Builders of small machine tools need a ready-made drive that turns a motor's rotation into exact straight travel along one axis. They have the frame, rails and motor, but can't make a precise screw. We will offer a ball screw assembly in the middle price range, complete with its end supports and motor coupling, to be bolted in with ordinary tools.

The axis works among chips, dust and oil splashes, and reverses often under load. The machine's rails guide the carriage and keep it from turning. Limit switches belong to the machine, but a runaway at full motor torque must not wreck the drive.

We are a turning and milling shop that also grinds plain diameters and moulds small plastic parts. We can neither roll nor grind a thread.

| Item | Target or limit |
|---|---|
| Volume | 2,000 a year |
| Thrust, both ways | 3.5 kN peak |
| Life | 1,000 km at 1.5 kN mean |
| Travel | at least 150 mm |
| Travel per motor turn | 5 mm, as the controls are set |
| Axial backlash | at most 0.05 mm |
| Length with coupling | at most 360 mm |
| Room across the axis | 70 mm wide, 60 mm high |
| Mass | at most 2 kg |
| Motor | 4 N m peak, 12 mm shaft with 4 mm key |
| End plates | 20 mm thick, bored 40 mm, four M5 on a 50 mm circle; supports go on the facing sides; one plate is removable |
| Carriage | pad 22 mm above the screw's axis, four M6 at 48 mm across and 24 mm along |
| Nut | must also fit DIN 69051 form B brackets: 36 mm bore, six M6 on a 47 mm circle |

## Design

**What the motor can do to the drive**

At 5 mm a turn and about 90% efficiency, 3.5 kN of thrust takes 3500 × 0.005 / (2π × 0.9) = 3.1 N m, so the motor's 4 N m is enough. The same sum backwards shows that a stalled motor pushes with 4.5 kN. That is my second load case: the drive runs into its end stop at 4.5 kN and must survive.

**Where the thrust goes**

I consider three ways to hold the screw. With one end held and the other free, 100 N of side load at the tail bends a 17.8 mm core by 100 × 224³ / (3 × 210,000 × 4,930) = 0.36 mm. Held in a bearing at each end, the worst place moves about 0.03 mm. With thrust bearings at both ends, a screw 30 K warmer than the frame pushes with 30 × 11.5e-6 × 210,000 × 249 mm² = 18 kN against stiff plates, far more than the work does. So the motor's end takes all the thrust, and the tail bearing slides.

The fixed support holds two 7002 angular contact bearings face to face. One deep-groove bearing would be cheaper, but its axial play would add to the nut's, which already uses most of the 0.05 mm. A lock nut clamps collar, inner rings and second collar against the screw's shoulder. A lid clamps the outer rings against a shoulder in the housing. Its spigot leaves 0.7 mm under the plate, so the clamping force goes into the bearings even if the pair is 0.5 mm narrow. Four M3 screws of class 12.9 at 1.6 N m give about 1.6 / (0.2 × 0.003) = 2.7 kN each, over 10 kN together. I expect more than 5 kN to remain after settling, but a stall without friction pushes with 5.0 kN, so the remaining force has to be measured.

The mounting bolts pass through the lid and bear on the housing, so the support stays closed and set when it is taken off the machine. The tail has a 6002-2RS in a plain through bore of 32.02 mm, with 5 mm of bore behind it. Its lip seals keep out the dust and oil that would get past plain shields. It sits 1 mm inside the housing's face, because a ring flush with that face would take part of the blow when the nut's barrel runs into this end.

**The nut in a 36 mm bore**

The bracket standard fixes the barrel. A return tube for 3.175 mm balls needs about 3.6 mm inside and 5.2 mm outside. Laid over the balls, whose outer edge is at 12.1 mm radius, it reaches 17.3 mm, and the bracket starts at 18, which leaves only 0.7 mm for a clamp and its screws. I therefore use four moulded deflectors, each lifting the balls over the screw's crest and back by one lead. They sit 90 degrees apart, which balances the load, and the housing covers them.

Each circuit has 21 balls, about 16 of them loaded. At the 3.9 kN that the fixed support permits, a ball carries 3900 / 64 / sin 48° = 82 N.

A preloaded double nut would remove the play, but 51 mm more nut cuts the travel to 115 mm. Winning back 150 mm would use up the 360 mm length with no overrun. I keep one nut and control play through the balls. The groove is a gothic arch of 1.7 mm radius with its centres offset by 0.075 mm each way. That leaves 0.0064 mm at each contact, so the play is 4 × 0.0064 / sin 48° = 0.034 mm. Balls graded in steps of 0.002 mm shift it by about 0.005 mm a step, and each nut gets the size that brings it to between 0.01 and 0.04.

**A thread we can neither roll nor grind**

We cut the screw's groove with CBN tools in Cf53 shaft bar that is already induction hardened and straightened, then lap it. No heat treatment follows that could warp the finished groove. The hard layer is about 2 mm deep and the groove's floor 1.1 mm, so the balls run on hard steel, while the journals are turned into the soft core. The nut is 16MnCr5: turned with its groove, milled and drilled soft, case hardened, ground on barrel and flange seat, and lapped in the groove. Lapping is slow handwork, but 2,000 a year won't pay for a thread grinder.

**Fitting under the carriage**

The pad is 22 mm above the axis, so the nut's 58 mm flange is cut to 44 mm across flats and the housing is 44 mm high. The housing is aluminium 6061, sawn from extrusion and milled; at 58 cm³ it weighs 0.16 kg, against 0.45 kg in steel. The builder bolts it to the flange, whose six holes are delivered open; two M6 screws in the middle holes stand for those bolts.

The supports are C45, turned, milled and blackened. They stand 26 mm above the axis, so at the end stops they would meet a carriage pad that reaches more than 1 mm past the housing towards the tail, or 16 mm towards the motor.

**Coupling without backlash**

A rigid coupling would force the motor's misalignment into the bearings. I use two identical aluminium hubs with a polyurethane spider whose lobes are 7.4 mm wide in 7 mm gaps. At 4 N m each of two lobes carries about 190 N on 76 mm², or 2.5 MPa. Each hub clamps its shaft by a slit and an M4 screw, with a key behind it. Reversing the coupling alone at 4 N m must show that the lobes stay squeezed and the clamps don't slip.

**Keeping dirt out**

Moulded nylon wipers with a rib in the groove close both ends of the nut to within 0.3 mm. That this stops fine dust isn't shown; if a run among chips and oil lets it in, they need a rubbing lip. Two 20 × 28 × 4 lip seals close the fixed support. Grease enters through an M6 port in the flange, plugged on delivery. Balls, bearings, seals, screws, keys and circlips are bought.

**Order of assembly**

1. Glue the deflectors in, choose the balls, lay them in grease from inside the bore, and hold them with a loading sleeve.
2. Fit the wipers and their set screws, then wind the nut on from the tail; the screw pushes the sleeve out.
3. Slide on the housing, which the builder later bolts to the flange.
4. Build the fixed support with its seals, bearings and lid.
5. Slide on collar, support and second collar; tighten the lock nut, then its brass pads and screws.
6. Fit the tail bearing, circlip and floating housing.
7. Fit key, hub, spider and motor hub.

**Check against the brief**

- Thrust 3.5 kN: to be tested. The fixed support should permit 3.9 kN both ways, which the bearing supplier has to confirm.
- Life: to be tested. With an estimated rating of 11 kN the nut gives (11 / 1.5)³ × 5 km = 1,970 km. The thrust bearings must last 200 million turns, which their supplier has to confirm.
- Travel: met, 166 mm between hard stops for the 150 asked.
- Travel per turn: met, 5 mm nominal. The lead's error isn't known: the buyer has to name a limit, and lapped screws must be measured against it.
- Backlash: to be tested. It should be at most 0.04 mm, but depends on the lapped finish, so each nut is measured.
- Length: met, 324.5 of 360 mm.
- Room: met, 62 of 70 mm wide and 52 of 60 mm high.
- Mass: about 1.7 kg by estimate; to be weighed.
- Motor: shaft and key met by a 12 mm bore with 4 mm keyway; full torque missed, as 4 N m gives 4.5 kN and the fixed support permits 3.9 kN.
- Plates and bracket: met, with 39.98 mm pilots and four 5.5 mm holes on 50 mm, and a 35.98 mm barrel and six 6.6 mm holes on 47 mm. Hex keys do for the builder's screws. The plates' facing sides stand 245.2 mm apart.
- Carriage: height and screws met, 22 mm and four M6 at 48 × 24 mm, for a pad that keeps to the overhang given above, which the buyer has to confirm.
- Volume: to be tested. Lapping is the slow step, at about eight screws and eight nuts a working day.
- Middle price: not costed; lapping hours and bought parts must be priced before release.
- Runaway: missed, as 4.5 kN exceeds the fixed support's 3.9 kN; to be tested at full speed with the changes below. At the motor's end two M6 heads land on the lid, partly over its screw recesses and its edge. About 34 mm² remains, so 4.5 kN gives some 130 MPa, which C45 stands as surface pressure; the lid's bending over its 0.7 mm gap has still to be worked out. At the tail the barrel lands on about 105 mm² of the housing's face, which makes 43 MPa.

Weak spots, all still open:

- Full motor torque exceeds the support's 3.9 kN. The fixed support needs a larger bearing pair whose housing still fits the plates' 40 mm bore and whose supplier permits over 2π × 4 / 0.005 = 5.0 kN, the push without friction; its lid must clamp harder than that, and it may add length. Until then trials must keep the motor to 3900 × 0.005 / 2π = 3.1 N m.
- A motor that reaches an end stop at speed hits harder than a stalled one, so both stops are for emergencies only. The two ends need buffers that share the 166 − 150 = 16 mm of spare travel and keep the blow within what the new bearings permit.
- The screw can be driven backwards, so an upright axis needs a brake: one on the builder's motor that closes without power and holds 3500 × 0.005 / 2π = 2.8 N m.
- Blackened steel has to be kept oiled, which the builder's instructions must say.

To the buyer: the model that follows still lacks the larger thrust bearings with their lid, and the end buffers. Each of these holds up every release. The brake comes with the builder's motor, and no upright axis may run without it.

design.py (build123d, millimetres) builds the pieces and their assembly, and ends with product, the parts list, where each made piece names the folder of its shop programs. Its other words: bodies: what moves as one, the first standing still; joins: how the copies of a body hold; joints: a tree, each at 0 in the pose drawn; flexible: thin and springy; stops: copies that meet at the end of a range; couples: gears, screws, belts and cables; order: each copy with the way it comes from, and how far; show: about six seconds of the product at work; stands: false if it is held, hung or bolted down; mounted: what a wall, door or bench holds; part_of: the larger machine; yearly: how many are made in a year; spec: the ratings, loads, sizes and flows of such a product; turn: leaves its place by turning; lead: screwed in along its way.

FILE: design.py
"""Ball screw drive kit, 20 x 5, with flanged supports and a jaw coupling."""
from math import cos, pi, radians, sin, tan

from build123d import *


# Round pieces are built about their own z axis, which points from the coupling to the floating support.

# Standard parts
TAP_DRILL = {3: 2.5, 4: 3.3, 6: 5}
CLEARANCE = {3: 3.4, 4: 4.5, 5: 5.5, 6: 6.6}
CAP_HEAD, CAP_SOCKET = {3: 5.5, 4: 7, 6: 10}, {3: 2.5, 4: 3, 6: 5}  # ISO 4762
COUNTERBORE = {3: 6, 4: 7.5, 5: 9.5}
BEARING_BORE, BEARING_D, BEARING_W = 15, 32, 9  # 7002 and 6002
INNER_RING_D, OUTER_RING_BORE = 20.4, 27
SEAL_D, SEAL_W, SEAL_GRIP = 28, 4, 0.2  # shaft seal 20 x 28 x 4
CLIP_GROOVE_D, CLIP_GROOVE_W, CLIP_T = 14.3, 1.1, 1  # DIN 471 circlip 15 x 1
KEY_W, KEY_L, KEY_SEAT, KEYWAY = 4, 12, 2.5, 1.8  # DIN 6885 key 4 x 4 and its depth in shaft and hub
EDGE, FLANGE_EDGE = 0.5, 0.3  # usual chamfer, and that round the supports' flanges
G6, SLIP = 0.02, 0.03  # come off a ground or turned register, and off a spigot

# Ball track
SCREW_D, LEAD, TRACK_L = 20, 5, 224
BALL_D, BALL_CIRCLE = 3.175, 21.1  # each nut takes the size, in steps of 0.002, that leaves it 0.01 to 0.04 of axial play
ARCH_R, ARCH_OFFSET = 1.7, 0.075  # gothic arch as lapped: contact at 48 degrees, under 0.04 of axial play
ARCH_FROM, ARCH_TO = 30, 60  # degrees from the root; beyond, the flank runs straight on to the land
ROOT_W, ROOT_DEPTH = 1.25, 1.65  # grease channel under the balls, from their centres
CIRCUITS, BALLS = 4, 21
RETURN_ANGLE, RETURN_LIFT, CHANNEL_R = 30, 1.3, 1.8  # half the angle and the rise of a ball's way back
LEAD_IN_D, LEAD_IN_AT, LEAD_IN_SLOPE = 3.7, 33, 20  # flares the track's cut ends to meet the channel without a step

# Ball nut, DIN 69051 form B
NUT_L, BARREL_D, NUT_BORE = 51, 36, 21.6
FLANGE_D, FLANGE_T, FLANGE_FLATS, FLANGE_PCD = 58, 10, 44, 47
NECK_D, NECK_R = 35, 0.75  # grinding relief behind the flange
FLANGE_HOLES = (-45, 0, 45, 135, 180, 225)
WIPER_D, WIPER_W, WIPER_BORE = 27, 5, 20.3
RECESS_R = 0.8  # corner of the wipers' recesses
WIPER_SCREWS = (2.7, NUT_L - 2.7)  # M3
FLANGE_SCREWS = (0, 180)  # the pair whose heads meet the lid between its bolt holes
POCKET_D, POCKET_R, WIPER_SCREW_L = 3.2, 12, 5  # the screw's tip holds the wiper in a blind pocket
RIB_R, RIB_ANGLE = 1.5, 320  # the wiper's rib
PORT_ANGLE, PORT_Z, PORT_DEPTH = -22.5, 5.5, 9  # M6 grease port, plugged until the machine's nipple or line goes in
PASSAGE_D, PASSAGE_Z = 2, 7  # opens into the track behind the wiper
WINDOW_L, WINDOW_W, WINDOW_R, WINDOW_HEAD_L, WINDOW_SEAT = 13, 10, 2.5, 17, 14.5  # for the deflectors
FIRST_WINDOW_Z, GLUE_GAP = 19.25, 0.05  # at this place both wipers' pockets meet their screws
DEFLECTOR_BORE = SCREW_D + 0.4  # its walls reach below the balls' centres and lift them
WINDOWS = [(360 * i / CIRCUITS, FIRST_WINDOW_Z + i * LEAD * (1 + 1 / CIRCUITS)) for i in range(CIRCUITS)]
NUT_TRACK_Z = (FIRST_WINDOW_Z + LEAD / 2) % LEAD  # where the nut's track crosses its x axis
RIB_TURN = -90 - 360 * NUT_TRACK_Z / LEAD  # brings the wiper's rib in line with that track

# Nut housing
BLOCK_W, BLOCK_H, BLOCK_L, BLOCK_CORNER = 62, 44, 40, 13
CARRIAGE_HOLES = (48, 24)  # M6
BLOCK_DRILL = 14  # depth of the M6 holes

SQUARE, CORNER_D, PILOT_D, MOUNT_PCD = 52, 63, 40, 50
FIXED_T, FIXED_PILOT, LID_T, FIXED_SINK = 15, 17, 5, 6
PILOT_RELIEF_D, PILOT_RELIEF_W = 39, 1.5
SPIGOT_L, LID_GAP = 2.3, 0.7  # a matched pair is up to 0.5 narrower than drawn (ISO 492), and the spigot still clamps it
FIXED_FLANGE = FIXED_T - LID_T - LID_GAP
LID_PCD, LID_SINK, LID_DRILL = 40, 3.2, 7.8  # four M3 of class 12.9 at 1.6 N m, with thread locker
FLOAT_FLANGE, FLOAT_PILOT, FLOAT_SINK = 7, 8, 5.2  # sinks an M5 head
FLOAT_BORE = BEARING_D + 0.02  # G7: the outer ring slides in it
COLLAR_D, COLLAR_BORE, COLLAR_L = 20, 15.05, 7.5
COLLAR_NOSE_D, COLLAR_NOSE_L = 18, 2  # DIN 3760 lead-in for the seal's lip
JOURNAL_D, THREAD_D = BEARING_BORE - 0.01, BEARING_BORE - 0.1  # 15 g6 and the crests of M15 x 1 6g: the fixed support slides on by hand
LOCK_FLATS, LOCK_CORNER_D, LOCK_T, LOCK_BOSS, LOCK_PITCH = 22, 28, 8, 2.5, 1
LOCK_SCREWS, LOCK_SCREW_L = (135, 315), 4  # M4
PAD_D, PAD_L = 3, 2

# Coupling
HUB_D, HUB_L, HUB_BORE, JAW_L, JAW_BORE = 30, 15.5, 12, 10.2, 15
STUB_D = HUB_BORE - G6  # the screw's coupling journal
SLIT_W, SLIT_END = 1, 12
CLAMP_X, CLAMP_Z, CLAMP_SEAT = 9.5, HUB_L / 2, 4
CLAMP_SCREW = Pos(CLAMP_X, -CLAMP_SEAT, CLAMP_Z) * Rot(90, 0, 0)
LOBE_W, SPIDER_T, PIP_H = 7, 10, 0.5
SPIDER_HUB_D, SPIDER_BORE, PIP_D, PIP_PCD, PRELOAD = 14.6, 8, 2.5, 22, 0.4
CROWN = 2.5  # degrees; the lobes' draft leads them in between the jaws

# Stations along the screw, from its fixed shoulder
BEARINGS_Z = -COLLAR_L - 2 * BEARING_W
LOCK_Z = BEARINGS_Z - COLLAR_L
LID_Z = -COLLAR_L + SPIGOT_L
FIXED_Z = LID_Z - LID_GAP - FIXED_FLANGE
THREAD_Z, RELIEF_W, RELIEF_D = LOCK_Z + 2, 2, 13.5  # M15 x 1 and its relief
HUB_Z = LOCK_Z - LOCK_BOSS - LOCK_T - 1
DRIVE_END, TAIL_END = HUB_Z - HUB_L + EDGE, TRACK_L + 13
FLOAT_Z = TRACK_L - 1  # the floating housing's face stops the nut before it reaches the bearing
KEY_Z = HUB_Z - HUB_L / 2
SHOULDER_D, UNDERCUT_W, UNDERCUT_D = 17.5, 2, 14.5
CENTRE_D, CENTRE_DEPTH = 2.9, 2.5  # centre holes
SPIDER_Z = HUB_Z - HUB_L - PIP_H - SPIDER_T / 2

AXIS_H = SQUARE / 2
SCREW_TURN = 5
NUT_Z = LEAD * (16 - SCREW_TURN / 360) - NUT_TRACK_Z

BASE = (Align.CENTER, Align.CENTER, Align.MIN)
TOP = (Align.CENTER, Align.CENTER, Align.MAX)


def section(points):
    """Half section of a turned piece, from (diameter, z) pairs."""
    with BuildSketch(Plane.XZ) as sketch:
        Polygon(*[(d / 2, z) for d, z in points], align=None)
    return sketch.sketch


def radial(angle, r, z):
    """A place at radius r whose z axis points away from the screw."""
    return Rot(0, 0, angle) * Pos(r, 0, z) * Rot(0, 90, 0)


def drilled(d, depth):
    """A blind hole with its drill point, down from z = 0."""
    with BuildPart() as hole:
        revolve(section([(0, 0), (d, 0), (d, -depth), (0, -depth - 0.18 * d)]))
    return hole.part


def on_arch(angle):
    """Depth from the balls' centres and half width of the track, at an angle from its root."""
    return ARCH_R * cos(radians(angle)) - ARCH_OFFSET, ARCH_R * sin(radians(angle)) - ARCH_OFFSET


def arch(side):
    """Section of the ball track: side is -1 on the screw and 1 in the nut."""
    end, width = on_arch(ARCH_TO)
    half = [(ROOT_DEPTH, ROOT_W / 2), on_arch(ARCH_FROM), on_arch(45), (end, width), (0, width + end / tan(radians(ARCH_TO)))]
    near, far = ([(BALL_CIRCLE / 2 + side * depth, way * z) for depth, z in half] for way in (1, -1))
    with BuildSketch(Plane.XZ) as sketch:
        with BuildLine():
            Polyline(near[1], near[0], far[0], far[1])
            ThreePointArc(*near[1:4])
            ThreePointArc(*far[1:4])
            Polyline(near[3], near[4], far[4], far[3])
        make_face()
    return sketch.sketch


def track(side, start, length):
    """The ball track turn by turn, running out beyond both ends."""
    with BuildPart() as turn:
        with BuildLine():
            Helix(LEAD, LEAD, BALL_CIRCLE / 2)
        sweep(arch(side), is_frenet=True)
    return [Pos(0, 0, start + i * LEAD) * turn.part for i in range(-1, length // LEAD + 2)]


def ball_way(angle):
    """Centre of a ball in its circuit; angle runs from -180 to 180, with the deflector at 0."""
    t = max(-1, min(1, angle / RETURN_ANGLE)) * pi / 2
    r = BALL_CIRCLE / 2 + RETURN_LIFT * cos(t)
    return Vector(r * cos(radians(angle)), r * sin(radians(angle)), LEAD * (angle / 360 - sin(t) / 2))


def lead_ins():
    """Where the bore that flares each end of a circuit ends; z points back out through the window."""
    chords = [(ball_way(way * LEAD_IN_AT), ball_way(way * (LEAD_IN_AT + 2 * LEAD_IN_SLOPE))) for way in (1, -1)]
    return [Location((0, 0, z), angle) * Plane((a + b) / 2, z_dir=a - b).location for angle, z in WINDOWS for a, b in chords]


def support_outline():
    with BuildSketch() as sketch:
        Circle(CORNER_D / 2)
        Rectangle(SQUARE, SQUARE, mode=Mode.INTERSECT)
    return sketch.sketch


def screw_outline():
    """(diameter, z) along the screw, from the coupling's end."""
    run_out = (SCREW_D - SHOULDER_D) / 2
    clip = TRACK_L + BEARING_W
    return [
        (STUB_D - 2 * EDGE, DRIVE_END), (STUB_D, DRIVE_END + EDGE), (STUB_D, HUB_Z),
        (RELIEF_D, HUB_Z), (THREAD_D, HUB_Z + 0.7), (THREAD_D, THREAD_Z - RELIEF_W),
        (RELIEF_D, THREAD_Z - RELIEF_W), (RELIEF_D, THREAD_Z), (JOURNAL_D - 2 * EDGE, THREAD_Z), (JOURNAL_D, THREAD_Z + 2 * EDGE),
        (JOURNAL_D, -UNDERCUT_W), (UNDERCUT_D, -UNDERCUT_W), (UNDERCUT_D, 0),
        (SHOULDER_D, 0), (SCREW_D, run_out), (SCREW_D, TRACK_L - run_out), (SHOULDER_D, TRACK_L),
        (UNDERCUT_D, TRACK_L), (UNDERCUT_D, TRACK_L + UNDERCUT_W), (BEARING_BORE, TRACK_L + UNDERCUT_W),
        (BEARING_BORE, clip), (CLIP_GROOVE_D, clip), (CLIP_GROOVE_D, clip + CLIP_GROOVE_W), (BEARING_BORE, clip + CLIP_GROOVE_W),
        (BEARING_BORE, TAIL_END - EDGE), (BEARING_BORE - 2 * EDGE, TAIL_END)]


def make_ball_screw():
    with BuildPart() as screw:
        revolve(section([(0, DRIVE_END + CENTRE_DEPTH), (CENTRE_D, DRIVE_END), *screw_outline(), (CENTRE_D, TAIL_END), (0, TAIL_END - CENTRE_DEPTH)]))
        # The track is not rolled, but cut in Cf53 bar that is already hardened and straightened, and then lapped
        add(track(-1, 0, TRACK_L), mode=Mode.SUBTRACT)
        with BuildSketch(radial(180, HUB_BORE / 2, KEY_Z)):  # key seat
            SlotOverall(KEY_L, KEY_W)
        extrude(amount=-KEY_SEAT, mode=Mode.SUBTRACT)
    return screw.part


def make_ball_nut():
    barrel = BARREL_D - G6
    with BuildPart() as nut:
        revolve(section([
            (WIPER_D, 0), (FLANGE_D - 2 * EDGE, 0), (FLANGE_D, EDGE), (FLANGE_D, FLANGE_T - EDGE), (FLANGE_D - 2 * EDGE, FLANGE_T),
            (NECK_D, FLANGE_T), (NECK_D, FLANGE_T + UNDERCUT_W / 2), (barrel, FLANGE_T + UNDERCUT_W),
            (barrel, NUT_L - EDGE), (barrel - 2 * EDGE, NUT_L), (WIPER_D, NUT_L), (WIPER_D, NUT_L - WIPER_W),
            (NUT_BORE, NUT_L - WIPER_W), (NUT_BORE, WIPER_W), (WIPER_D, WIPER_W)]))
        fillet(nut.edges().filter_by_position(Axis.Z, FLANGE_T, FLANGE_T).sort_by(SortBy.LENGTH)[-2], NECK_R)
        for z in (WIPER_W, NUT_L - WIPER_W):
            fillet(nut.edges().filter_by_position(Axis.Z, z, z).sort_by(SortBy.LENGTH)[-1], RECESS_R)
        # After hardening the track is lapped round and true to lead, in place of thread grinding
        add(track(1, NUT_TRACK_Z, NUT_L - 2 * WIPER_W), mode=Mode.SUBTRACT)
        Box(FLANGE_D, FLANGE_FLATS, NUT_L, align=BASE, mode=Mode.INTERSECT)
        with Locations(*[Rot(0, 0, a) * Pos(FLANGE_PCD / 2, 0) for a in FLANGE_HOLES]):
            Hole(CLEARANCE[6] / 2)
        for angle, z in WINDOWS:
            for length, floor in ((WINDOW_L, 0), (WINDOW_HEAD_L, WINDOW_SEAT)):
                with BuildSketch(radial(angle, floor, z)):
                    RectangleRounded(WINDOW_W, length, WINDOW_R)
                extrude(amount=BARREL_D / 2, mode=Mode.SUBTRACT)
        with Locations(*lead_ins()):
            Cylinder(LEAD_IN_D / 2, BARREL_D / 2, align=BASE, mode=Mode.SUBTRACT)
        with Locations(*[radial(90, SCREW_D / 2, z) for z in WIPER_SCREWS]):
            Cylinder(3 / 2, FLANGE_D / 2, align=BASE, mode=Mode.SUBTRACT)  # M3
        with Locations(radial(PORT_ANGLE, FLANGE_D / 2, PORT_Z)):
            add(drilled(6, PORT_DEPTH), mode=Mode.SUBTRACT)
        with Locations(radial(PORT_ANGLE, 0, PASSAGE_Z)):
            Cylinder(PASSAGE_D / 2, FLANGE_D / 2 - PORT_DEPTH, align=BASE, mode=Mode.SUBTRACT)
    return nut.part


def make_deflector():
    # Lifts the balls over the screw's crest and sets them one lead back
    seat = radial(0, WINDOW_SEAT, 0)
    with BuildPart() as deflector:
        for length, height in ((WINDOW_L, -7), (WINDOW_HEAD_L, 4)):
            with BuildSketch(seat):
                RectangleRounded(WINDOW_W - 2 * GLUE_GAP, length - 2 * GLUE_GAP, WINDOW_R)
            extrude(amount=height, taper=0.6)
        Cylinder(BARREL_D / 2 - 0.2, WINDOW_W, mode=Mode.INTERSECT)
        Cylinder(DEFLECTOR_BORE / 2, WINDOW_W, mode=Mode.SUBTRACT)
        with BuildSketch(seat * Pos(0, 0, 0.2)):  # coring
            RectangleRounded(WINDOW_W - 3, WINDOW_L - 3, 1)
        extrude(amount=4, taper=-2, mode=Mode.SUBTRACT)
        for angle in range(-54, 55, 6):  # the channel, open toward the screw
            ahead = ball_way(angle + 3) - ball_way(angle - 3)
            with BuildSketch(Plane(ball_way(angle), ahead.cross(Vector(-1, 0, 0)), ahead)):
                with BuildLine():
                    roof = CenterArc((0, 0), CHANNEL_R, 5, 170)
                    Polyline(roof @ 0, (CHANNEL_R + 0.2, -2), (-CHANNEL_R - 0.2, -2), roof @ 1)
                make_face()
        loft(mode=Mode.SUBTRACT)
    return deflector.part


def make_wiper():
    """The rib runs in the screw's track; the pocket faces +x."""
    with BuildPart() as wiper:
        with BuildLine():
            Helix(LEAD, LEAD * RIB_ANGLE / 360, BALL_CIRCLE / 2)
        with BuildSketch(Plane.XZ):
            with Locations((BALL_CIRCLE / 2, 0)):
                Circle(RIB_R)
        rib = sweep(is_frenet=True, mode=Mode.PRIVATE)
        revolve(section([(WIPER_BORE + 0.6, 0), (WIPER_D - 0.1, 0), (WIPER_D - 0.2, WIPER_W - RECESS_R),
                         (WIPER_D - 2 * RECESS_R, WIPER_W), (WIPER_BORE + 0.6, WIPER_W), (WIPER_BORE, WIPER_W - 1), (WIPER_BORE, 1)]))
        gap = 180 - RIB_ANGLE / 2
        with Locations(Location((0, 0, LEAD * gap / 360), gap + RIB_TURN)):
            add(rib)
        Cylinder(WIPER_D, WIPER_W, align=BASE, mode=Mode.INTERSECT)
        with Locations(radial(0, POCKET_R, WIPER_SCREWS[0])):
            Cylinder(POCKET_D / 2, WIPER_W, align=BASE, mode=Mode.SUBTRACT)
    return wiper.part


def block_outline():
    w, h, c = BLOCK_W / 2, BLOCK_H / 2, BLOCK_CORNER
    return [(-w, c - h), (c - w, -h), (w - c, -h), (w, c - h), (w, h), (-w, h)]


def make_nut_housing():
    with BuildPart() as block:
        with BuildSketch():
            Polygon(*block_outline(), align=None)
            Circle(BARREL_D / 2, mode=Mode.SUBTRACT)
        extrude(amount=BLOCK_L)
        chamfer(block.edges().filter_by(GeomType.CIRCLE), EDGE)
        with Locations(*[Rot(0, 0, a) * Pos(FLANGE_PCD / 2, 0) * Rot(180, 0, 0) for a in FLANGE_HOLES]):
            add(drilled(6, BLOCK_DRILL), mode=Mode.SUBTRACT)
        with Locations(Pos(0, BLOCK_H / 2, BLOCK_L / 2) * Rot(-90, 0, 0)), GridLocations(*CARRIAGE_HOLES, 2, 2):
            add(drilled(6, BLOCK_DRILL), mode=Mode.SUBTRACT)
            CounterSinkHole(6 / 2, 6 / 2 + EDGE, 1, 90)
    return block.part


def make_fixed_housing():
    shoulder = BEARINGS_Z - FIXED_Z
    with BuildPart() as housing:
        extrude(support_outline(), FIXED_FLANGE)
        Cylinder(PILOT_RELIEF_D / 2, PILOT_RELIEF_W, align=TOP)
        with Locations((0, 0, -PILOT_RELIEF_W)):
            Cylinder((PILOT_D - G6) / 2, FIXED_PILOT - PILOT_RELIEF_W, align=TOP)
        chamfer(housing.edges().group_by(Axis.Z)[0], EDGE)
        revolve(section([(0, -FIXED_PILOT), (SEAL_D + 2 * EDGE, -FIXED_PILOT), (SEAL_D, EDGE - FIXED_PILOT), (SEAL_D, shoulder),
                         (BEARING_D, shoulder), (BEARING_D, FIXED_FLANGE - EDGE), (BEARING_D + 2 * EDGE, FIXED_FLANGE), (0, FIXED_FLANGE)]),
                mode=Mode.SUBTRACT)
        with Locations((0, 0, FIXED_FLANGE)):
            with PolarLocations(MOUNT_PCD / 2, 4, 45):
                CounterBoreHole(CLEARANCE[5] / 2, COUNTERBORE[5] / 2, FIXED_SINK - LID_T - LID_GAP)
            with PolarLocations(LID_PCD / 2, 4):
                add(drilled(3, LID_DRILL), mode=Mode.SUBTRACT)
    return housing.part


def make_lid():
    with BuildPart() as lid:
        extrude(support_outline(), LID_T)
        chamfer(lid.edges().group_by(Axis.Z)[-1], FLANGE_EDGE)
        Cylinder((BEARING_D - SLIP) / 2, SPIGOT_L, align=TOP)
        with Locations((0, 0, LID_T)):
            CounterSinkHole(SEAL_D / 2, SEAL_D / 2 + EDGE, counter_sink_angle=90)
            with PolarLocations(MOUNT_PCD / 2, 4, 45):
                Hole(COUNTERBORE[5] / 2)
            with PolarLocations(LID_PCD / 2, 4):
                CounterBoreHole(CLEARANCE[3] / 2, COUNTERBORE[3] / 2, LID_SINK)
    return lid.part


def make_floating_housing():
    with BuildPart() as housing:
        extrude(support_outline(), FLOAT_FLANGE)
        chamfer(housing.edges().group_by(Axis.Z)[0], FLANGE_EDGE)
        Cylinder((PILOT_D - G6) / 2, FLOAT_FLANGE + FLOAT_PILOT, align=BASE)
        Hole(FLOAT_BORE / 2)
        ends = housing.edges().filter_by(GeomType.CIRCLE).group_by(Axis.Z)
        chamfer(ends[-1] + [ends[0].sort_by(SortBy.RADIUS)[0]], EDGE)
        with Locations(Rot(180, 0, 0)), PolarLocations(MOUNT_PCD / 2, 4, 45):
            CounterBoreHole(CLEARANCE[5] / 2, COUNTERBORE[5] / 2, FLOAT_SINK)
    return housing.part


def make_collar():
    """Its nose enters the seal and bears on the inner ring."""
    with BuildPart() as collar:
        revolve(section([(COLLAR_BORE, 0), (COLLAR_D - 2 * EDGE, 0), (COLLAR_D, EDGE), (COLLAR_D, COLLAR_L - COLLAR_NOSE_L),
                         (COLLAR_NOSE_D, COLLAR_L), (COLLAR_BORE, COLLAR_L)]))
    return collar.part


def make_lock_nut():
    top = LOCK_T + LOCK_BOSS
    with BuildPart() as nut:
        Cylinder(LOCK_CORNER_D / 2, LOCK_T, align=BASE)
        chamfer(nut.edges().filter_by(GeomType.CIRCLE), EDGE)
        Box(LOCK_FLATS, LOCK_FLATS, LOCK_T, align=BASE, mode=Mode.INTERSECT)
        Cylinder(COLLAR_D / 2, top, align=BASE)
        Hole(BEARING_BORE / 2)  # M15 x 1
        with Locations(*[radial(a, LOCK_CORNER_D / 2, LOCK_T / 2) for a in LOCK_SCREWS]):
            CounterSinkHole(4 / 2, 4 / 2 + EDGE, LOCK_CORNER_D / 2, 90)
    return nut.part


def make_pad():
    with BuildPart() as pad:
        Cylinder(PAD_D / 2, PAD_L, align=BASE)
    return pad.part

def make_hub():
    """Slit toward +x, jaws and keyway along y."""
    apex = LOBE_W / 2 / sin(radians(45))
    with BuildPart() as hub:
        with BuildSketch(Plane.XY.offset(HUB_L)):
            with PolarLocations(apex, 2, 90):
                Rectangle(HUB_D, HUB_D, rotation=-45, align=Align.MIN)
            Circle(HUB_D / 2, mode=Mode.INTERSECT)
            Circle(JAW_BORE / 2, mode=Mode.SUBTRACT)
        extrude(amount=JAW_L)
        Cylinder(HUB_D / 2, HUB_L, align=BASE)
        chamfer(hub.edges().group_by(Axis.Z)[0], EDGE)
        with BuildSketch():
            Circle(HUB_BORE / 2)
            Rectangle(KEY_W, HUB_BORE / 2 + KEYWAY, align=(Align.CENTER, Align.MIN))
            with Locations((-SLIT_END, 0)):
                Rectangle(HUB_D, SLIT_W, align=(Align.MIN, Align.CENTER))
        extrude(amount=HUB_L + JAW_L, mode=Mode.SUBTRACT)
        with Locations(CLAMP_SCREW):
            Cylinder(COUNTERBORE[4] / 2, HUB_D, align=BASE, mode=Mode.SUBTRACT)
            Cylinder(CLEARANCE[4] / 2, CLAMP_SEAT, align=TOP, mode=Mode.SUBTRACT)
            Hole(4 / 2)  # M4
    return hub.part

def make_spider():
    with BuildPart() as spider:
        with BuildSketch():
            with PolarLocations(0, 2, 45, 180):
                Rectangle(HUB_D, LOBE_W + PRELOAD)
            Circle(HUB_D / 2 - 0.1, mode=Mode.INTERSECT)
            Circle(SPIDER_HUB_D / 2)
            Circle(SPIDER_BORE / 2, mode=Mode.SUBTRACT)
        extrude(amount=SPIDER_T / 2, taper=CROWN)
        with Locations((0, 0, SPIDER_T / 2)), PolarLocations(PIP_PCD / 2, 4, 45):
            Cone(PIP_D / 2, PIP_D / 2 - 0.2, PIP_H, align=BASE)
        mirror(about=Plane.XY)
    return spider.part


def make_ring(bore, d, width):
    with BuildPart() as ring:
        Cylinder(d / 2, width, align=BASE)
        Hole(bore / 2)
    return ring.part


def make_outer_ring():
    with BuildPart() as ring:
        Cylinder(BEARING_D / 2, BEARING_W, align=BASE)
        chamfer(ring.edges().filter_by(GeomType.CIRCLE), 0.3)
        Hole(INNER_RING_D / 2 + 0.1)
        with Locations((0, 0, 0), (0, 0, BEARING_W)):
            Cylinder(OUTER_RING_BORE / 2, 1, mode=Mode.SUBTRACT)
    return ring.part


def make_circlip():
    with BuildPart() as clip:
        with BuildSketch():
            with Locations((-0.5, 0)):
                Circle(CLIP_GROOVE_D / 2 + 1.7)
            with Locations((CLIP_GROOVE_D / 2 + 1.6, 0)):
                RectangleRounded(4, 8, 1.5)
                Rectangle(6, 1.5, mode=Mode.SUBTRACT)
                with GridLocations(0, 4.6, 1, 2):
                    Circle(0.85, mode=Mode.SUBTRACT)
            Circle(CLIP_GROOVE_D / 2, mode=Mode.SUBTRACT)
        extrude(amount=CLIP_T)
    return clip.part


def make_key():
    with BuildPart() as key:
        with BuildSketch():
            SlotOverall(KEY_L, KEY_W)
        extrude(amount=KEY_W)
    return key.part


def make_cap_screw(d, length):
    with BuildPart() as screw:
        Cylinder(d / 2, length, align=TOP)
        Cylinder(CAP_HEAD[d] / 2, d, align=BASE)
        ends = screw.edges().filter_by(GeomType.CIRCLE).sort_by(Axis.Z)
        chamfer([ends[0], ends[-1]], d / 10)
        with BuildSketch(Plane.XY.offset(d)):
            RegularPolygon(CAP_SOCKET[d] / 2, 6, major_radius=False)
        extrude(amount=-d / 2, mode=Mode.SUBTRACT)
    return screw.part


def make_set_screw(d, length):
    with BuildPart() as screw:
        Cylinder(d / 2, length, align=TOP)
        chamfer(screw.edges().group_by(Axis.Z)[0], d / 10)
        with BuildSketch():
            RegularPolygon(d / 4, 6, major_radius=False)
        extrude(amount=-length / 2, mode=Mode.SUBTRACT)
    return screw.part


def station(z, turn=0):
    """A place on the screw's axis; the piece's y is up and its x to the left."""
    return Plane((0, z, AXIS_H), (-1, 0, 0), (0, 1, 0)).location * Rot(0, 0, turn)


if __name__ == "__main__":
    flip = Rot(0, 180, 0)
    nut_at = station(NUT_Z)
    screw_hub_at = station(HUB_Z, SCREW_TURN + 90) * flip
    motor_hub_at = station(2 * SPIDER_Z - HUB_Z, SCREW_TURN)
    lock_at = station(LOCK_Z - LOCK_BOSS - LOCK_T)
    windows = [nut_at * Location((0, 0, z), angle) for angle, z in WINDOWS]
    circuit = Spline([ball_way(a) for a in (*range(0, 180, 3), *range(-180, 0, 3))], periodic=True)
    balls = [window * Pos(circuit @ (i / BALLS % 1)) for window in windows for i in range(-1, BALLS - 1)]
    ball, deflector, wiper, collar, pad, hub = Sphere(BALL_D / 2), make_deflector(), make_wiper(), make_collar(), make_pad(), make_hub()
    inner_ring, outer_ring = make_ring(BEARING_BORE, INNER_RING_D, BEARING_W), make_outer_ring()
    seal = make_ring(COLLAR_D - SEAL_GRIP, SEAL_D + SEAL_GRIP, SEAL_W)

    assembly = Compound(children=[
        station(0, SCREW_TURN) * make_ball_screw(),  # Ball screw-1
        nut_at * make_ball_nut(),  # Ball nut-1
        *[window * deflector for window in windows],  # Deflector
        *[place * ball for place in balls],  # Ball
        *[station(z, 90) * Rot(a, 0, 0) * wiper for z, a in ((NUT_Z, 0), (NUT_Z + NUT_L, 180))],  # Wiper
        *[nut_at * radial(90, POCKET_R + WIPER_SCREW_L, z) * make_set_screw(3, WIPER_SCREW_L) for z in WIPER_SCREWS],  # Wiper screw
        nut_at * radial(PORT_ANGLE, FLANGE_D / 2 - 0.2, PORT_Z) * make_set_screw(6, 5),  # Grease plug-1
        station(NUT_Z + FLANGE_T) * make_nut_housing(),  # Nut housing-1
        *[station(NUT_Z, a) * Pos(FLANGE_PCD / 2, 0) * flip * make_cap_screw(6, 20) for a in FLANGE_SCREWS],  # Flange screw
        station(FIXED_Z) * make_fixed_housing(),  # Fixed housing-1
        station(LID_Z) * make_lid(),  # Lid-1
        *[station(LID_Z + LID_T - LID_SINK, a) * Pos(LID_PCD / 2, 0) * make_cap_screw(3, 8) for a in range(0, 360, 90)],  # Lid screw
        *[station(BEARINGS_Z + i * BEARING_W) * inner_ring for i in range(2)],  # Thrust bearing inner ring
        *[station(BEARINGS_Z + i * BEARING_W) * outer_ring for i in range(2)],  # Thrust bearing outer ring
        *[station(z) * seal for z in (LID_Z + LID_T - EDGE - SEAL_W, FIXED_Z - FIXED_PILOT + EDGE)],  # Seal
        *[place * collar for place in (station(0) * flip, station(LOCK_Z))],  # Collar
        lock_at * make_lock_nut(),  # Lock nut-1
        *[lock_at * radial(a, THREAD_D / 2, LOCK_T / 2) * pad for a in LOCK_SCREWS],  # Pad
        *[lock_at * radial(a, THREAD_D / 2 + PAD_L + LOCK_SCREW_L, LOCK_T / 2) * make_set_screw(4, LOCK_SCREW_L) for a in LOCK_SCREWS],  # Lock screw
        station(TRACK_L) * inner_ring,  # Floating bearing inner ring-1
        station(TRACK_L) * outer_ring,  # Floating bearing outer ring-1
        station(TRACK_L + BEARING_W) * make_circlip(),  # Circlip-1
        station(FLOAT_Z) * make_floating_housing(),  # Floating housing-1
        station(0, SCREW_TURN) * radial(180, HUB_BORE / 2 - KEY_SEAT, KEY_Z) * make_key(),  # Key-1
        *[place * hub for place in (screw_hub_at, motor_hub_at)],  # Hub
        *[place * CLAMP_SCREW * make_cap_screw(4, 12) for place in (screw_hub_at, motor_hub_at)],  # Clamp screw
        station(SPIDER_Z, SCREW_TURN) * make_spider(),  # Spider-1
    ])


def copies(name, count):
    return [f"{name}-{i + 1}" for i in range(count)]


def made(folder, material, finish):
    return {"folder": folder, "material": material, "finish": finish}


def put(names, way, travel):
    return {"put": names, "from": list(way), "travel": travel}


def outward(angle):
    return Vector(-cos(radians(angle)), 0, sin(radians(angle)))


def lay_ball(n):
    """A ball goes in along the bore, then outward into its track or its deflector."""
    circuit, i = divmod(n, BALLS)
    angle = WINDOWS[circuit][0] + (360 * (i - 1) / BALLS if i > 2 else 0)
    return {"put": [f"Ball-{n + 1}"], "path": [list(outward(angle) * -6), [0, NUT_L, 0]]}


MOTOR_SIDE, TAIL_SIDE, ABOVE = (0, -1, 0), (0, 1, 0), (0, 0, 1)
THRUST = 3900  # N, what the fixed support permits
TRAVEL = [LID_Z + LID_T + 6 - NUT_Z, FLOAT_Z - NUT_L - NUT_Z]  # from the M6 heads on the lid to the barrel on the floating support

product = {
    "name": "Ball screw drive kit 20 x 5",
    "yearly": 2000,
    "pieces": {
        "Ball screw": made("ball_screw", "hardened shaft steel", "polished steel"),
        "Ball nut": made("ball_nut", "case-hardening steel 16MnCr5", "#6e675f steel"),
        "Deflector": made("deflector", "PA6", "white plastic"),
        "Wiper": made("wiper", "PA6", "white plastic"),
        "Nut housing": made("nut_housing", "aluminium 6061-T6", "aluminium"),
        "Fixed housing": made("fixed_housing", "steel C45", "blackened steel"),
        "Lid": made("lid", "steel C45", "blackened steel"),
        "Floating housing": made("floating_housing", "steel C45", "blackened steel"),
        "Collar": made("collar", "steel C45", "blackened steel"),
        "Lock nut": made("lock_nut", "steel C45", "blackened steel"),
        "Pad": made("pad", "brass C360", "brass"),
        "Hub": made("hub", "aluminium 6061-T6", "aluminium"),
        "Spider": made("spider", "TPU", "#a8414d plastic"),
        "Ball": {"bought": "BALL 3.175"},
        # The wiper screws go in with thread locker, until they just touch
        "Wiper screw": {"bought": "ISO4026 M3x5"},
        "Grease plug": {"bought": "ISO4026 M6x5"},
        "Flange screw": {"bought": "ISO4762 M6x20"},
        "Lid screw": {"bought": "ISO4762 M3x8"},
        "Lock screw": {"bought": "ISO4026 M4x4"},
        "Clamp screw": {"bought": "ISO4762 M4x12"},
        "Thrust bearing inner ring": {"bought": "angular contact ball bearing 7002, 15 x 32 x 9", "material": "bearing steel 100Cr6", "finish": "steel"},
        "Thrust bearing outer ring": {"bought": "angular contact ball bearing 7002, 15 x 32 x 9", "material": "bearing steel 100Cr6", "finish": "steel"},
        "Floating bearing inner ring": {"bought": "deep-groove ball bearing 6002-2RS, 15 x 32 x 9", "material": "bearing steel 100Cr6", "finish": "steel"},
        "Floating bearing outer ring": {"bought": "deep-groove ball bearing 6002-2RS, 15 x 32 x 9", "material": "bearing steel 100Cr6", "finish": "steel"},
        "Seal": {"bought": "shaft seal 20 x 28 x 4", "material": "rubber NBR", "finish": "black rubber"},
        "Circlip": {"bought": "circlip DIN 471 15 x 1", "material": "spring steel", "finish": "blackened steel", "flexible": True},
        "Key": {"bought": "parallel key DIN 6885 A 4 x 4 x 12", "material": "steel C45", "finish": "steel"},
    },
    "bodies": {
        "supports": ["Fixed housing-1", "Floating housing-1"],
        "screw": ["Ball screw-1", "Lock nut-1", "Floating bearing inner ring-1", "Circlip-1", "Key-1", "Spider-1",
                  *[c for name in ("Thrust bearing inner ring", "Collar", "Pad", "Lock screw", "Hub", "Clamp screw") for c in copies(name, 2)]],
        "nut": ["Ball nut-1", "Nut housing-1", "Grease plug-1", *copies("Deflector", CIRCUITS), *copies("Ball", CIRCUITS * BALLS),
                *[c for name in ("Wiper", "Wiper screw", "Flange screw") for c in copies(name, 2)]],
    },
    "joins": [
        *[[deflector, "Ball nut-1", "glue"] for deflector in copies("Deflector", CIRCUITS)],
        ["Seal-1", "Lid-1", "press"],
        ["Seal-2", "Fixed housing-1", "press"],
        # Hub-2 clamps the shaft of the machine's motor in the same way
        ["Hub-1", "Ball screw-1", "clamp"],
        *[["Spider-1", hub, "press"] for hub in copies("Hub", 2)],
    ],
    "joints": [
        {"name": "turn", "type": "hinge", "on": "supports", "moves": "screw", "at": [0, 0, AXIS_H], "axis": MOTOR_SIDE,
         "range": [360 * t / LEAD for t in TRAVEL]},
        # The machine's rails, not the supports, guide this slide and keep the nut from turning
        {"name": "travel", "type": "slide", "on": "supports", "moves": "nut", "at": [0, NUT_Z, AXIS_H], "axis": TAIL_SIDE,
         "range": TRAVEL},
    ],
    "couples": [{"follows": "travel", "drive": "turn", "ratio": LEAD / 360, "between": ["Ball-11", "Ball screw-1"]}],
    # Last stops only: in use the machine's limit switches end the travel before them
    "stops": [{"joint": "travel", "at": TRAVEL[0], "between": ["Flange screw-1", "Lid-1"]},
              {"joint": "travel", "at": TRAVEL[1], "between": ["Ball nut-1", "Floating housing-1"]}],
    "order": [
        {"put": ["Ball screw-1"]},
        {"group": "nut", "steps": [
            {"put": ["Ball nut-1"]},
            *[put([name], outward(angle), 12) for name, (angle, _) in zip(copies("Deflector", CIRCUITS), WINDOWS)],
            *[lay_ball(n) for n in range(CIRCUITS * BALLS)],
            put(["Wiper-1"], MOTOR_SIDE, 10),
            put(["Wiper-2"], TAIL_SIDE, 10),
            put(copies("Wiper screw", 2), ABOVE, 15),
            put(["Grease plug-1"], outward(PORT_ANGLE), 10)]},
        # Grease and a loading sleeve keep the balls in until the screw pushes the sleeve out
        {**put(["@nut"], TAIL_SIDE, 165), "lead": LEAD, "at": [0, 0, AXIS_H]},
        put(["Nut housing-1"], TAIL_SIDE, 155),
        put(copies("Flange screw", 2), MOTOR_SIDE, 25),
        {"group": "lid", "steps": [{"put": ["Lid-1"]}, put(["Seal-1"], TAIL_SIDE, 10)]},
        {"group": "fixed support", "steps": [
            {"put": ["Fixed housing-1"]},
            put(["Seal-2"], MOTOR_SIDE, 10),
            *[put([f"Thrust bearing inner ring-{i}", f"Thrust bearing outer ring-{i}"], TAIL_SIDE, 25) for i in (1, 2)],
            put(["@lid"], TAIL_SIDE, 10),
            put(copies("Lid screw", 4), TAIL_SIDE, 15)]},
        put(["Collar-1"], MOTOR_SIDE, 65),
        put(["@fixed support"], MOTOR_SIDE, 65),
        put(["Collar-2"], MOTOR_SIDE, 40),
        put(["Lock nut-1"], MOTOR_SIDE, 30),
        *[put([f"{name}-{i + 1}"], outward(angle), 12) for i, angle in enumerate(LOCK_SCREWS) for name in ("Pad", "Lock screw")],
        put(["Floating bearing inner ring-1", "Floating bearing outer ring-1"], TAIL_SIDE, 20),
        put(["Circlip-1"], TAIL_SIDE, 10),
        put(["Floating housing-1"], TAIL_SIDE, 20),
        put(["Key-1"], outward(SCREW_TURN + 180), 10),
        put(["Hub-1"], MOTOR_SIDE, 20),
        put(["Clamp screw-1"], outward(SCREW_TURN), 20),
        put(["Spider-1"], MOTOR_SIDE, 15),
        put(["Hub-2"], MOTOR_SIDE, 15),
        put(["Clamp screw-2"], outward(SCREW_TURN - 90), 20),
    ],
    "show": [{"move": {"turn": 5400}, "seconds": 2}, {"move": {"turn": -4320}, "seconds": 3}, {"move": {"turn": 0}, "seconds": 1.5}],
    "spec": {
        # The motor of 4 N m belongs to the machine
        "work": [{"drive": "turn", "by": "motor", "out": "travel", "travel": TRAVEL[1] - TRAVEL[0], "newtons": THRUST, "rated": 4000}],
        "loads": [*[{"on": "Nut housing-1", "newtons": THRUST, "way": way} for way in (MOTOR_SIDE, TAIL_SIDE)],
                  {"joint": "turn", "newton_metres": 3.5}],
        "mates": [["Fixed housing-1", "PCD 50"], ["Floating housing-1", "PCD 50"], ["Ball nut-1", "PCD 47"], ["Nut housing-1", "M6"]],
    },
    "stands": False,
    "mounted": ["Fixed housing-1", "Floating housing-1"],
    "part_of": "linear axis of a machine tool",
}
